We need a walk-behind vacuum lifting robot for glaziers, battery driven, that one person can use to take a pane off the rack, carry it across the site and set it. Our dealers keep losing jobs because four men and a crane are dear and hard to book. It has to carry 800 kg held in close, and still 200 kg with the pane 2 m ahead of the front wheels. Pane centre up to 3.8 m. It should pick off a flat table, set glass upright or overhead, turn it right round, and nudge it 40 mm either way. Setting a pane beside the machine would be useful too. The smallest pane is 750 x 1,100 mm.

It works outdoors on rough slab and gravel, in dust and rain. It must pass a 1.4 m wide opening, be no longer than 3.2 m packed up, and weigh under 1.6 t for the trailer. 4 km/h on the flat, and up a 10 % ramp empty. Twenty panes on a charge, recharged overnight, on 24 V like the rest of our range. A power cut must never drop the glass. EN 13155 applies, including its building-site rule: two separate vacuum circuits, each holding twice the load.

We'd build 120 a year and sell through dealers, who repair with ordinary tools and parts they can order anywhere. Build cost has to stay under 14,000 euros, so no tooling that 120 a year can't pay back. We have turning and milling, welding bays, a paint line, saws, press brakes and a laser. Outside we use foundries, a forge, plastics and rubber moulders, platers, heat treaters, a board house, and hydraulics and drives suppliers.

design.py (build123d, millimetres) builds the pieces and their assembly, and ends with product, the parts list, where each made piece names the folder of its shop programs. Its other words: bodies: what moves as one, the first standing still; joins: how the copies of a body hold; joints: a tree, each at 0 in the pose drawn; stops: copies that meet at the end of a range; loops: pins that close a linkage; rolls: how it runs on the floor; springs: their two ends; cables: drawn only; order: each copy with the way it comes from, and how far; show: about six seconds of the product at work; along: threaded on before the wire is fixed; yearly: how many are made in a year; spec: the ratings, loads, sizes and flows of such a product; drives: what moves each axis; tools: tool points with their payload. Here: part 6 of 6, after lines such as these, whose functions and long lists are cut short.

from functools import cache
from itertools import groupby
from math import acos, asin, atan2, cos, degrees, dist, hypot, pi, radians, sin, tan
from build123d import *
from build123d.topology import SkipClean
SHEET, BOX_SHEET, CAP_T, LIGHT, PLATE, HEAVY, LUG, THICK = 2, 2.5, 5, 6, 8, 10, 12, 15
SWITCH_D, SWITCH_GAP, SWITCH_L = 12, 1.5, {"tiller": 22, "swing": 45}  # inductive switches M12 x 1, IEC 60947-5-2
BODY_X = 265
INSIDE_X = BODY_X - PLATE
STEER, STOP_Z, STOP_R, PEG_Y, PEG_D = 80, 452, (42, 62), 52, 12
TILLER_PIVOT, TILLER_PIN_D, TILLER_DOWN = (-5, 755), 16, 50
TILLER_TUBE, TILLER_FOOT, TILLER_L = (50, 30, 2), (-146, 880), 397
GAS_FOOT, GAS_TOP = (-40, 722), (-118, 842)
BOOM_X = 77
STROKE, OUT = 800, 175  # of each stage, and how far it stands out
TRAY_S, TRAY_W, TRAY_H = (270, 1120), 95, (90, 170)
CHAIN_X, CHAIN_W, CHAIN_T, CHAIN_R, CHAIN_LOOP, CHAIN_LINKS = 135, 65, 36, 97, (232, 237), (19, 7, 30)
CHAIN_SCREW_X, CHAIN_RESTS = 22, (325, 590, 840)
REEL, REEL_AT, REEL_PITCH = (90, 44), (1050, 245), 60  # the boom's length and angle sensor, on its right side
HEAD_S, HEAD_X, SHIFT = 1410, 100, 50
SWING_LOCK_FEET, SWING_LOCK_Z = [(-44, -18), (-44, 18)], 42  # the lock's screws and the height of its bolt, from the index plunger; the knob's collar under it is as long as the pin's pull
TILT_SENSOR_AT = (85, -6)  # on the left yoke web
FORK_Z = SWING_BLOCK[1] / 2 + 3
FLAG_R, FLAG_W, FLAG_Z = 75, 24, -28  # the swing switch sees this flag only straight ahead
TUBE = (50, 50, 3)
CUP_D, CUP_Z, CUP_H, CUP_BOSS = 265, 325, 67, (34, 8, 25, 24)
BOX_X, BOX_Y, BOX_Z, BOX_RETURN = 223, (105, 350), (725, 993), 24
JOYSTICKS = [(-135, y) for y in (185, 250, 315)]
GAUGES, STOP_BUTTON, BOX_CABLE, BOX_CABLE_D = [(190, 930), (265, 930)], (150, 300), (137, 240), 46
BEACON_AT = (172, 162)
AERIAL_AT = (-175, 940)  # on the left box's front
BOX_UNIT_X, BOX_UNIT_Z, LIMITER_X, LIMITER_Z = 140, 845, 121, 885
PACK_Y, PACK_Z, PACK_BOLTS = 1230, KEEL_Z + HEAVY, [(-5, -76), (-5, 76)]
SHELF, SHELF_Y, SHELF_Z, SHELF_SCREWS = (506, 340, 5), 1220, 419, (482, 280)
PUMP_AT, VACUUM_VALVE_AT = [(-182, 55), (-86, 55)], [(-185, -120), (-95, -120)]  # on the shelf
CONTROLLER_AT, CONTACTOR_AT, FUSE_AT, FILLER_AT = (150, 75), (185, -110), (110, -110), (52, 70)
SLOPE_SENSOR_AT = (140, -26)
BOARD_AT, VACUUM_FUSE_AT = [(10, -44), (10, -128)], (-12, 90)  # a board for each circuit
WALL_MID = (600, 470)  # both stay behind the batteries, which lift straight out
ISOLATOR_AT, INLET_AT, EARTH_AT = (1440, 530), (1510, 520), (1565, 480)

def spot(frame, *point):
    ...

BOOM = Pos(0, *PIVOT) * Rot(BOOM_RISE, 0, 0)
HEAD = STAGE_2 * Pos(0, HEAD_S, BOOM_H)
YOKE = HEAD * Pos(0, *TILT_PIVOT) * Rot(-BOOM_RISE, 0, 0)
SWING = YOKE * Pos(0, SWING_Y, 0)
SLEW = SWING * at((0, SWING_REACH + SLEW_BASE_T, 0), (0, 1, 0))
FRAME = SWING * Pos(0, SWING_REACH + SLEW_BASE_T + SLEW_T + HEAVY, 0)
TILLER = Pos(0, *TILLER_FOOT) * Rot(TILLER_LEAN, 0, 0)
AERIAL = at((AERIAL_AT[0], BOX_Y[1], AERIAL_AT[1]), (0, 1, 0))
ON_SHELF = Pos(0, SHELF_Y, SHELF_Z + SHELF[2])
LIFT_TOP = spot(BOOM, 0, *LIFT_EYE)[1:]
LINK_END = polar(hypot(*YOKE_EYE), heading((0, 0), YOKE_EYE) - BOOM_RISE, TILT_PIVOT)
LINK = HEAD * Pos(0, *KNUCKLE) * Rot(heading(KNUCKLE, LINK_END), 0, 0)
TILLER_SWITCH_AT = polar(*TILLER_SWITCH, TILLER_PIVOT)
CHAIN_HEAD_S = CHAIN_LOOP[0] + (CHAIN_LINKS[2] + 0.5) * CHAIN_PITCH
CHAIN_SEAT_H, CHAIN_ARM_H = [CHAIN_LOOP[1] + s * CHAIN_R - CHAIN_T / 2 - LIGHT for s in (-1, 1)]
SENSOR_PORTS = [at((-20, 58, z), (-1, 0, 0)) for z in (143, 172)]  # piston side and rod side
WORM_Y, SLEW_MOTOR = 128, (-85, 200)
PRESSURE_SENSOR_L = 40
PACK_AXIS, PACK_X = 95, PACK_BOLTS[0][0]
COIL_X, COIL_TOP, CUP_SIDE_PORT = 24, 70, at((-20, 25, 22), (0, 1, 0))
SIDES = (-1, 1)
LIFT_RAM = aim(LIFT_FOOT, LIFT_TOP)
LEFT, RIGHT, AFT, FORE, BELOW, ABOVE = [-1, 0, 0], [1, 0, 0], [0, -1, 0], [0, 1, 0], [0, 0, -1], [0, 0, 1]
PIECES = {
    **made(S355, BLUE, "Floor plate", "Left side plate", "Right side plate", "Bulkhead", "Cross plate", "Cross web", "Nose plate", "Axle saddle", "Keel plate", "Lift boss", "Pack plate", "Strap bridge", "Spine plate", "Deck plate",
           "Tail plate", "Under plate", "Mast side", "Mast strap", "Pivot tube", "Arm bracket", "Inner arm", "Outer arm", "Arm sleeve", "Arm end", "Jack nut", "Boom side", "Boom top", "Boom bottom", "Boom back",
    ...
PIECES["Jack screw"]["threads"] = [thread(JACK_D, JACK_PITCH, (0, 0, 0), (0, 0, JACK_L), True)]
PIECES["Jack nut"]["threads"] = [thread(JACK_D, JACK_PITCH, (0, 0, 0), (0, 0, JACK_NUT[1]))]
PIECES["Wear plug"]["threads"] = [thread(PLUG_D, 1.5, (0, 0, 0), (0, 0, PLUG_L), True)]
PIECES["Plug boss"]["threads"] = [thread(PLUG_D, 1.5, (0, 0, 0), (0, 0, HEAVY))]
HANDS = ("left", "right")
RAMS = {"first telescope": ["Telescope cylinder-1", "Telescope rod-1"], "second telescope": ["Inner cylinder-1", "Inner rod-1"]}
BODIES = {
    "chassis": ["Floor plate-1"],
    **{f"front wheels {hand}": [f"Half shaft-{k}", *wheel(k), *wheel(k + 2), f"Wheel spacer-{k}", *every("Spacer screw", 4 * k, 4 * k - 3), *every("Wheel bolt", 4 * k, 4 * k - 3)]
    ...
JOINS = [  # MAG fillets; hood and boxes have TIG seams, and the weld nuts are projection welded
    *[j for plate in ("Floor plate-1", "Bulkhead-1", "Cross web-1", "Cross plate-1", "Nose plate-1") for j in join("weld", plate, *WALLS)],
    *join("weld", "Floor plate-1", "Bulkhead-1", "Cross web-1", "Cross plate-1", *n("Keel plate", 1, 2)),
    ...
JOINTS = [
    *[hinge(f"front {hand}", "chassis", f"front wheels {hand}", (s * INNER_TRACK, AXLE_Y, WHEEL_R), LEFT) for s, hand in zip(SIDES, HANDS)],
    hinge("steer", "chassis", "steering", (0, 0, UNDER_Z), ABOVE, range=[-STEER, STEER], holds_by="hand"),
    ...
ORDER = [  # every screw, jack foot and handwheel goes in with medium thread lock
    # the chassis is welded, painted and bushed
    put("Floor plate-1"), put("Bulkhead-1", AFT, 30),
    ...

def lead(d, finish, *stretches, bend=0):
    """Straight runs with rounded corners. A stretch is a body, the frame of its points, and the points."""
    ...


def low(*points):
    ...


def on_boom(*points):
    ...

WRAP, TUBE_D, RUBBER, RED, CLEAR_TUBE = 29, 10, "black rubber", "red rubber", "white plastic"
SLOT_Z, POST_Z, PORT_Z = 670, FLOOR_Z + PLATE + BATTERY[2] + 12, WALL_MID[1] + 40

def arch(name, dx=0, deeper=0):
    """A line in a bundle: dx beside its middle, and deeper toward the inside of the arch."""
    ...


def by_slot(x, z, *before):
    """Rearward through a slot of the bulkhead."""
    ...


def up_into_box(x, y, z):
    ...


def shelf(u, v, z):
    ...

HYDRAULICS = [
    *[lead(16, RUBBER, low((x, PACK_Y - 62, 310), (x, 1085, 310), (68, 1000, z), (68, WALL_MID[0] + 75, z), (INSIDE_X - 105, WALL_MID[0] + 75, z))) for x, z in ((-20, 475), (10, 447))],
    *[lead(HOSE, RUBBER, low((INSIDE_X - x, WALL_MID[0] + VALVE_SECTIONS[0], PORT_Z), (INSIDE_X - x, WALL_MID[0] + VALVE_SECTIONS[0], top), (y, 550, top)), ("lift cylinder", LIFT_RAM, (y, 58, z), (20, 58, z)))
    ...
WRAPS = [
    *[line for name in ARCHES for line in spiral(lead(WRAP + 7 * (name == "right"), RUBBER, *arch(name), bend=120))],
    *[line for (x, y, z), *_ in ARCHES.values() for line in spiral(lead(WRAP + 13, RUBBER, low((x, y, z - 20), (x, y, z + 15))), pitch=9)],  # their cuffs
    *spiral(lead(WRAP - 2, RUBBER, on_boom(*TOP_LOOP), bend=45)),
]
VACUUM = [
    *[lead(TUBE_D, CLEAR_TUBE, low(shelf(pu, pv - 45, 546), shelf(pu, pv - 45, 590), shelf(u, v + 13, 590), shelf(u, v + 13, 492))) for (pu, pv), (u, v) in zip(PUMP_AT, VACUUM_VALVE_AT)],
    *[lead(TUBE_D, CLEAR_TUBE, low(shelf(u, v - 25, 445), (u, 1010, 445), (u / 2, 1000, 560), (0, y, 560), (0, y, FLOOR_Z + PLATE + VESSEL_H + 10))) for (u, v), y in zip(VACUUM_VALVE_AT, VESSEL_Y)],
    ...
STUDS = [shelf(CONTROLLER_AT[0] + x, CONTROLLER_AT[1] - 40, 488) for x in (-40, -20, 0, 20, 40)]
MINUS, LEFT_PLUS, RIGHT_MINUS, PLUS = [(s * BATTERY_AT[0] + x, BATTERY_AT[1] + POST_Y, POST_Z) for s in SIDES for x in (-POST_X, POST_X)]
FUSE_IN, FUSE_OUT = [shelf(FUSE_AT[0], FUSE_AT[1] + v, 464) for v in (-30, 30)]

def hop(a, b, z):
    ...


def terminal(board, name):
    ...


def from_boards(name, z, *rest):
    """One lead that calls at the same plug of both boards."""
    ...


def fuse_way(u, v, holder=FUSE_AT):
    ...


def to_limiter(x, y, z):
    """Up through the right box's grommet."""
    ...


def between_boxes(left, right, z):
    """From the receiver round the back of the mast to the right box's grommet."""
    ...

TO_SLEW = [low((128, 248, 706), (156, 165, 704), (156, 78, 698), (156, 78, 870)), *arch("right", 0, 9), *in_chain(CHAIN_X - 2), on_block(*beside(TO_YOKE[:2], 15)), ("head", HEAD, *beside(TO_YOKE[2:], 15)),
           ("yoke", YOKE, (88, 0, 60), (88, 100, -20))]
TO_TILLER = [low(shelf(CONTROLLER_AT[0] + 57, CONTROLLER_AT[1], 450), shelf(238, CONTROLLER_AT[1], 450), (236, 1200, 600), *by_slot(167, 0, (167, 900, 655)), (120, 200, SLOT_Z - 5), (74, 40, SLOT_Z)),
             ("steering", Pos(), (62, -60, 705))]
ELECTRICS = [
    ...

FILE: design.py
    lead(4, "green rubber", low((BODY_X - 40, *INLET_AT), (200, *INLET_AT), (200, *EARTH_AT), (INSIDE_X - 3.3, *EARTH_AT))),
    lead(6, RUBBER, low((63 - INSIDE_X, 680, 428), (-68, 680, 428), (-68, 1030, 428), (*MINUS[:2], 410), MINUS)),
    lead(6, RED, low((63 - INSIDE_X, 680, 442), (-68, 680, 442), (-68, 1020, 442), (40, 1030, 500), shelf(FUSE_AT[0] - 8, FUSE_AT[1] - 17, 500), shelf(FUSE_AT[0] - 8, FUSE_AT[1] - 17, 450))),
    # the vacuum boards: supply, pump, valve and switch, sensor; grip and release, release enable and alarm
    lead(6, RED, hop(FUSE_IN, shelf(VACUUM_FUSE_AT[0], VACUUM_FUSE_AT[1] - 30, 464), 575)),
    *[lead(5, RED, hop(fuse_way(u, 10, VACUUM_FUSE_AT), terminal(k, "supply"), z)) for k, u, z in ((0, 8, 500), (1, -8, 510))],
    *[lead(5, RUBBER, hop(STUDS[0], terminal(k, "supply"), z)) for k, z in ((0, 525), (1, 535))],
    *[lead(6, RUBBER, low(terminal(k, "pump"), (*terminal(k, "pump")[:2], z), shelf(u + 44, -45, z), shelf(u + 44, v + 45, z), shelf(u, v + 45, z), shelf(u, v + 45, 505))) for k, (u, v), z in zip((0, 1), PUMP_AT, (560, 535))],
    *[lead(5, RUBBER, hop(terminal(k, "valve"), shelf(u + COIL_X, v, SHELF_Z + SHELF[2] + COIL_TOP), 525)) for k, (u, v) in enumerate(VACUUM_VALVE_AT)],
    *[lead(5, RUBBER, ("chassis", ON_SHELF * Pos(u, v) * CUP_SIDE_PORT, (0, 0, PRESSURE_SENSOR_L)), hop(shelf(u - 20, v + 86, 446), terminal(k, "sensor"), z)) for k, (u, v), z in zip((0, 1), VACUUM_VALVE_AT, (505, 545))],
    *from_boards("command", 660, *by_slot(-171, 0, (-171, 800, 660)), *up_into_box(-150, 247, 0), (-160, 247, 820), (-160, 297.5, 820)),
    *from_boards("enable", 650, *by_slot(-178, 0, (-178, 800, 650)), *up_into_box(-152, 239, 0), (-172, 239, 835), (-172, 297.5, 835)),
    *from_boards("alarm", 640, *by_slot(191, 0, (191, 900, 640)), (154, 240, SLOT_Z), *to_limiter(154, 240, 900)),
    lead(5, RUBBER, low((165, BOX_Y[0] + BOX_SHEET + 50, 915), (165, 200, 915), (BEACON_AT[0], 170, 935), (BEACON_AT[0], 168, BOX_Z[1] - 40))),
    # the boxes: supply and signals of the receiver, the solenoids, the joysticks, the slew driver, the load limiter and the stop chain
    lead(10, RUBBER, low(shelf(FUSE_AT[0] - 8, FUSE_AT[1] - 8, 450), shelf(FUSE_AT[0] - 14, FUSE_AT[1] - 8, 560), *by_slot(-140, 0, (100, 930, 575), (-140, 800, 655)), *up_into_box(-140, 240, 0), (-140, 240, 820), (-140, 297.5, 820))),
    lead(10, RUBBER, low((INSIDE_X - 105, WALL_MID[0] + 25, 470), (100, WALL_MID[0] + 40, 470), (80, 680, 560), *by_slot(-128, 0, (-128, 680, 560), (-128, 520, 650)), *up_into_box(-128, 246, 0), (-120, 246, 820), (-120, 297.5, 820))),
    lead(5, RUBBER, low(*between_boxes((-146, 230), (137, 254), 686), (137, 254, 845), (137, 297.5, 845))),
    lead(5, RUBBER, low(*between_boxes((-138, 253), (137, 240), 693), (137, 240, 905), (STOP_BUTTON[0] - 6, STOP_BUTTON[1], 925), (STOP_BUTTON[0] - 6, STOP_BUTTON[1], BOX_Z[1] - 40))),
    lead(5, RUBBER, low(*between_boxes((-126, 234), (121, 239), 700), *to_limiter(121, 239, 860))),
    lead(5, RUBBER, low(shelf(CONTROLLER_AT[0] + 57, CONTROLLER_AT[1] - 30, 450), shelf(228, CONTROLLER_AT[1] - 30, 450), shelf(228, CONTACTOR_AT[1] + 55, 470), shelf(CONTACTOR_AT[0], CONTACTOR_AT[1] + 55, 470),
                        shelf(CONTACTOR_AT[0], CONTACTOR_AT[1] + 28, 470))),
    lead(5, RUBBER, low(shelf(CONTROLLER_AT[0] + 57, CONTROLLER_AT[1] + 30, 450), shelf(240, CONTROLLER_AT[1] + 30, 450), (236, 1230, 600), *by_slot(198, 0, (198, 900, 645)), (143, 238, SLOT_Z), *to_limiter(143, 238, 880))),
    *[lead(5, RUBBER, ("lift cylinder", LIFT_RAM * port, (0, 0, PRESSURE_SENSOR_L), (0, 0, PRESSURE_SENSOR_L + 30)), low((-85, 480, z), (-60, 436, z + 30), (x, 436, SLOT_Z - 8), (x, 340, SLOT_Z - 8), (*way_in, SLOT_Z - 8), *to_limiter(*way_in, z + 250)))
      for port, x, z, way_in in zip(SENSOR_PORTS, (110, 117), (590, 598), ((133, 225), (142, 226)))],
    lead(5, RUBBER, low(*to_limiter(129, 239, 835)[::-1], (129, 239, 712), (166, 160, 708), (166, 84, 690), (166, 84, 870)), *arch("right", 9, 9),
         on_boom((100, TRAY_S[0] + 60, 97), (88, TRAY_S[1] + 15, 97), (86, TRAY_S[1] + 15, REEL_AT[1]), (99, REEL_AT[0] + REEL[0] / 2, REEL_AT[1])), bend=40),
    lead(5, RUBBER, low(shelf(*SLOPE_SENSOR_AT, 450), shelf(*SLOPE_SENSOR_AT, 632), *by_slot(184, 0, (184, 900, 632)), (137, 247, SLOT_Z), *to_limiter(137, 247, 868))),
    lead(5, RUBBER, ("chassis", AERIAL, (0, 0, -40), (0, 0, -75)), low((AERIAL_AT[0], 275, 892), (AERIAL_AT[0], 297.5, 892))),
    lead(1, "stainless steel", on_boom((BOOM_X + REEL[1] - 11, REEL_AT[0] + REEL[0] / 2 + 10, REEL_AT[1] + REEL[0] / 2 - 9)), ("inner boom", BOOM, (CHAIN_X - CHAIN_SCREW_X, CHAIN_HEAD_S, CHAIN_ARM_H - 1))),  # the sensor's wire
    lead(5, RUBBER, low((PACK_X - 105, PACK_Y - 25, 360), (PACK_X - 105, 1030, 375), (-100, 960, 655), *by_slot(-102, 0), *up_into_box(-134, 228, 0), (-134, 228, 840), (-134, 297.5, 840))),
    *[lead(5, RUBBER, low((x, y, BOX_Z[1] - 40), (x, y, 930 - 10 * k), (x - 20 + 20 * k, 270, 890 - 15 * k), (x - 20 + 20 * k, 297.5, 890 - 15 * k))) for k, (x, y) in enumerate(JOYSTICKS[:2])],
    lead(5, RUBBER, low((*JOYSTICKS[2], BOX_Z[1] - 40), (*JOYSTICKS[2], BOX_UNIT_Z + 60))),
    lead(9, RUBBER, low(shelf(FUSE_AT[0] + 8, FUSE_AT[1], 450), shelf(FUSE_AT[0] + 18, FUSE_AT[1], 570), *by_slot(146, 0, (146, 900, 655)), *up_into_box(146, 246, 0), (146, 246, 820), (146, 297.5, 820))),
    lead(6, RUBBER, low(shelf(CONTACTOR_AT[0], CONTACTOR_AT[1] - 28, 470), (185, 1030, 470), *by_slot(157, 0, (157, 960, 655)), *up_into_box(148, 233, 0), (150, 240, 915), (*STOP_BUTTON, 925), (*STOP_BUTTON, BOX_Z[1] - 40))),
    # the cores of swing switch, swing lock and tilt sensor run in the slew motor's cable, and the tiller switch's in the tiller's
    lead(9, RUBBER, low((128, 297.5, 820), (128, 248, 820)), *TO_SLEW, ("swing fork", SLEW, (0, 150, -150), (SLEW_MOTOR[0], SLEW_MOTOR[1] + 3, -160), (SLEW_MOTOR[0], SLEW_MOTOR[1] + 3, -105)), bend=60),
    lead(4, RUBBER, low(*to_limiter(128, 248, 848)[:0:-1]), *TO_SLEW, ("swing fork", SWING, (30, -30, -112), (0, FLAG_R, -112), (0, FLAG_R, FLAG_Z - SWITCH_GAP - SWITCH_L["swing"])), bend=60),
    lead(4, RUBBER, low(*to_limiter(128, 248, 848)[:0:-1]), *TO_SLEW, ("swing fork", SWING, (30, -30, -112), (-74, 98, -112), (-74, 98, FORK_Z + THICK + SWING_LOCK_Z), (-62, 85, FORK_Z + THICK + SWING_LOCK_Z)), bend=60),
    lead(4, RUBBER, low(*to_limiter(128, 248, 848)[:0:-1]), *TO_SLEW, ("yoke", YOKE, (70, 75, -54), (-67, TILT_SENSOR_AT[0], -54), (-67, TILT_SENSOR_AT[0], TILT_SENSOR_AT[1] - 18)), bend=60),
    lead(8, RUBBER, *TO_TILLER, ("tiller", TILLER, (0, -2, -110), (0, 2, -10), (0, 2, TILLER_L - 45))),
    lead(4, RUBBER, *TO_TILLER, ("steering", Pos(), (-30, -45, 698), (-30, TILLER_SWITCH_AT[0], 698), (-14, TILLER_SWITCH_AT[0], 725), (-14, *TILLER_SWITCH_AT),
                                 (TILLER_TUBE[0] / 2 - SWITCH_GAP - SWITCH_L["tiller"], *TILLER_SWITCH_AT)), bend=26),
]
CABLES = HYDRAULICS + VACUUM + ELECTRICS + WRAPS

product = {
    "name": "Vacuum glass lifting robot, 800 kg",
    "yearly": 120,
    "pieces": PIECES,
    "bodies": BODIES,
    "joins": JOINS,
    "joints": JOINTS,
    "loops": [
        {"between": ["lift rod", "boom"], "at": [0, *LIFT_TOP], "axis": RIGHT},
        {"between": ["link", "yoke"], "at": spot(HEAD, 0, *LINK_END), "axis": RIGHT},
        {"between": ["tilt rod", "rocker"], "at": spot(LINK), "axis": RIGHT},
    ],
    "stops": [
        *[{"joint": "steer", "at": s * STEER, "between": ["Steering stop-1", "Stop peg-1"]} for s in SIDES],
        *[{"joint": "tiller", "at": angle, "between": ["Tiller cheek-1", "Tiller stop pin-1"]} for angle in (0, TILLER_DOWN)],
        *[{"joint": name, "at": end, "between": ram} for name, ram in RAMS.items() for end in (-OUT, STROKE - OUT)],
        *[{"joint": "side shift", "at": s * SHIFT, "between": ["Shift cylinder-1", "Shift rod-1"]} for s in SIDES],
    ],
    # The cylinders are rated at the relief valve's 150 bar. Their levers change with the angle: the lift gives 18,300 at 60 degrees and 26,500 at -20,
    # the tilt 5,000 at both ends. "brake" stands for a holding valve, a shut spool or the self-locking worm. One motor drives both front wheels
    "drives": [
        *[{"joint": f"front {hand}", "by": ["Transaxle-1", f"Half shaft-{k}"], "rated": 105, "peak": 315, "speed": 360, "brake": True} for k, hand in enumerate(HANDS, 1)],
        {"joint": "lift", "by": ["Lift cylinder-1", "Lift rod-1"], "rated": 28500, "peak": 28500, "speed": 3.5, "brake": True},
        *[{"joint": name, "by": ram, "rated": 29000, "peak": 29000, "speed": 59, "brake": True} for name, ram in RAMS.items()],
        {"joint": "side shift", "by": ["Shift cylinder-1", "Shift rod-1"], "rated": 37000, "peak": 37000, "speed": 15, "brake": True},
        {"joint": "tilt", "by": ["Tilt cylinder-1", "Tilt rod-1"], "rated": 5000, "peak": 7300, "speed": 5, "brake": True},
        {"joint": "rotation", "by": ["Slew housing-1", "Slew ring-1"], "rated": 650, "peak": 1300, "speed": 6, "brake": True},
    ],
    # 800 kg with the boom drawn in, falling to 250 kg right out; the load limiter stops the boom before the rear wheels lift. One figure stands for that chart
    # The chart asks 23,000 N m of the lift drawn in and 18,000 right out
    # Side chart, with the head swung: half of it, and a pane no higher than 30 degrees of lift. Both charts count the stabilisers as stowed, and side shift and steering at their ends
    # Eight cups at the alarm's -75 kPa hold 16.5 kN in shear at a friction of 0.5, and the four of one circuit 8.3 kN
    # On building sites EN 13155 asks twice the load of each circuit: there a pane over 420 kg takes a sling as well
    "tools": [{"on": "Hub plate-1", "at": spot(FRAME, 0, TUBE[1] + CUP_BOSS[1] + CUP_H, 0), "payload_kg": 800}],
    "rolls": {"along": FORE, "wheels": [["front left", "Tyre-1"], ["front right", "Tyre-2"], ["rear left", "Tyre-5"], ["rear right", "Tyre-6"]]},
    "springs": [{"copy": "Gas spring-1", "from": ["tiller", [0, *GAS_TOP]], "to": ["steering", [0, *GAS_FOOT]]}],
    "cables": CABLES,
    "order": ORDER,
    "show": [
        {"move": {"lift": -15, "tilt": 15, "tiller": 30}, "seconds": 1},
        {"move": {"roll": 500}, "seconds": 1},
        {"move": {"lift": 25, "tilt": -25, "rotation": 90, "tiller": 0}, "seconds": 1.5},
        {"move": {"lift": 45, "tilt": -45, "first telescope": 420, "second telescope": 420, "side shift": 40}, "seconds": 1.5},
        {"move": {"tilt": 41.5, "rotation": 180}, "seconds": 1.5},
    ],
    "spec": {"grams": 1400000, "volts": 24},
}
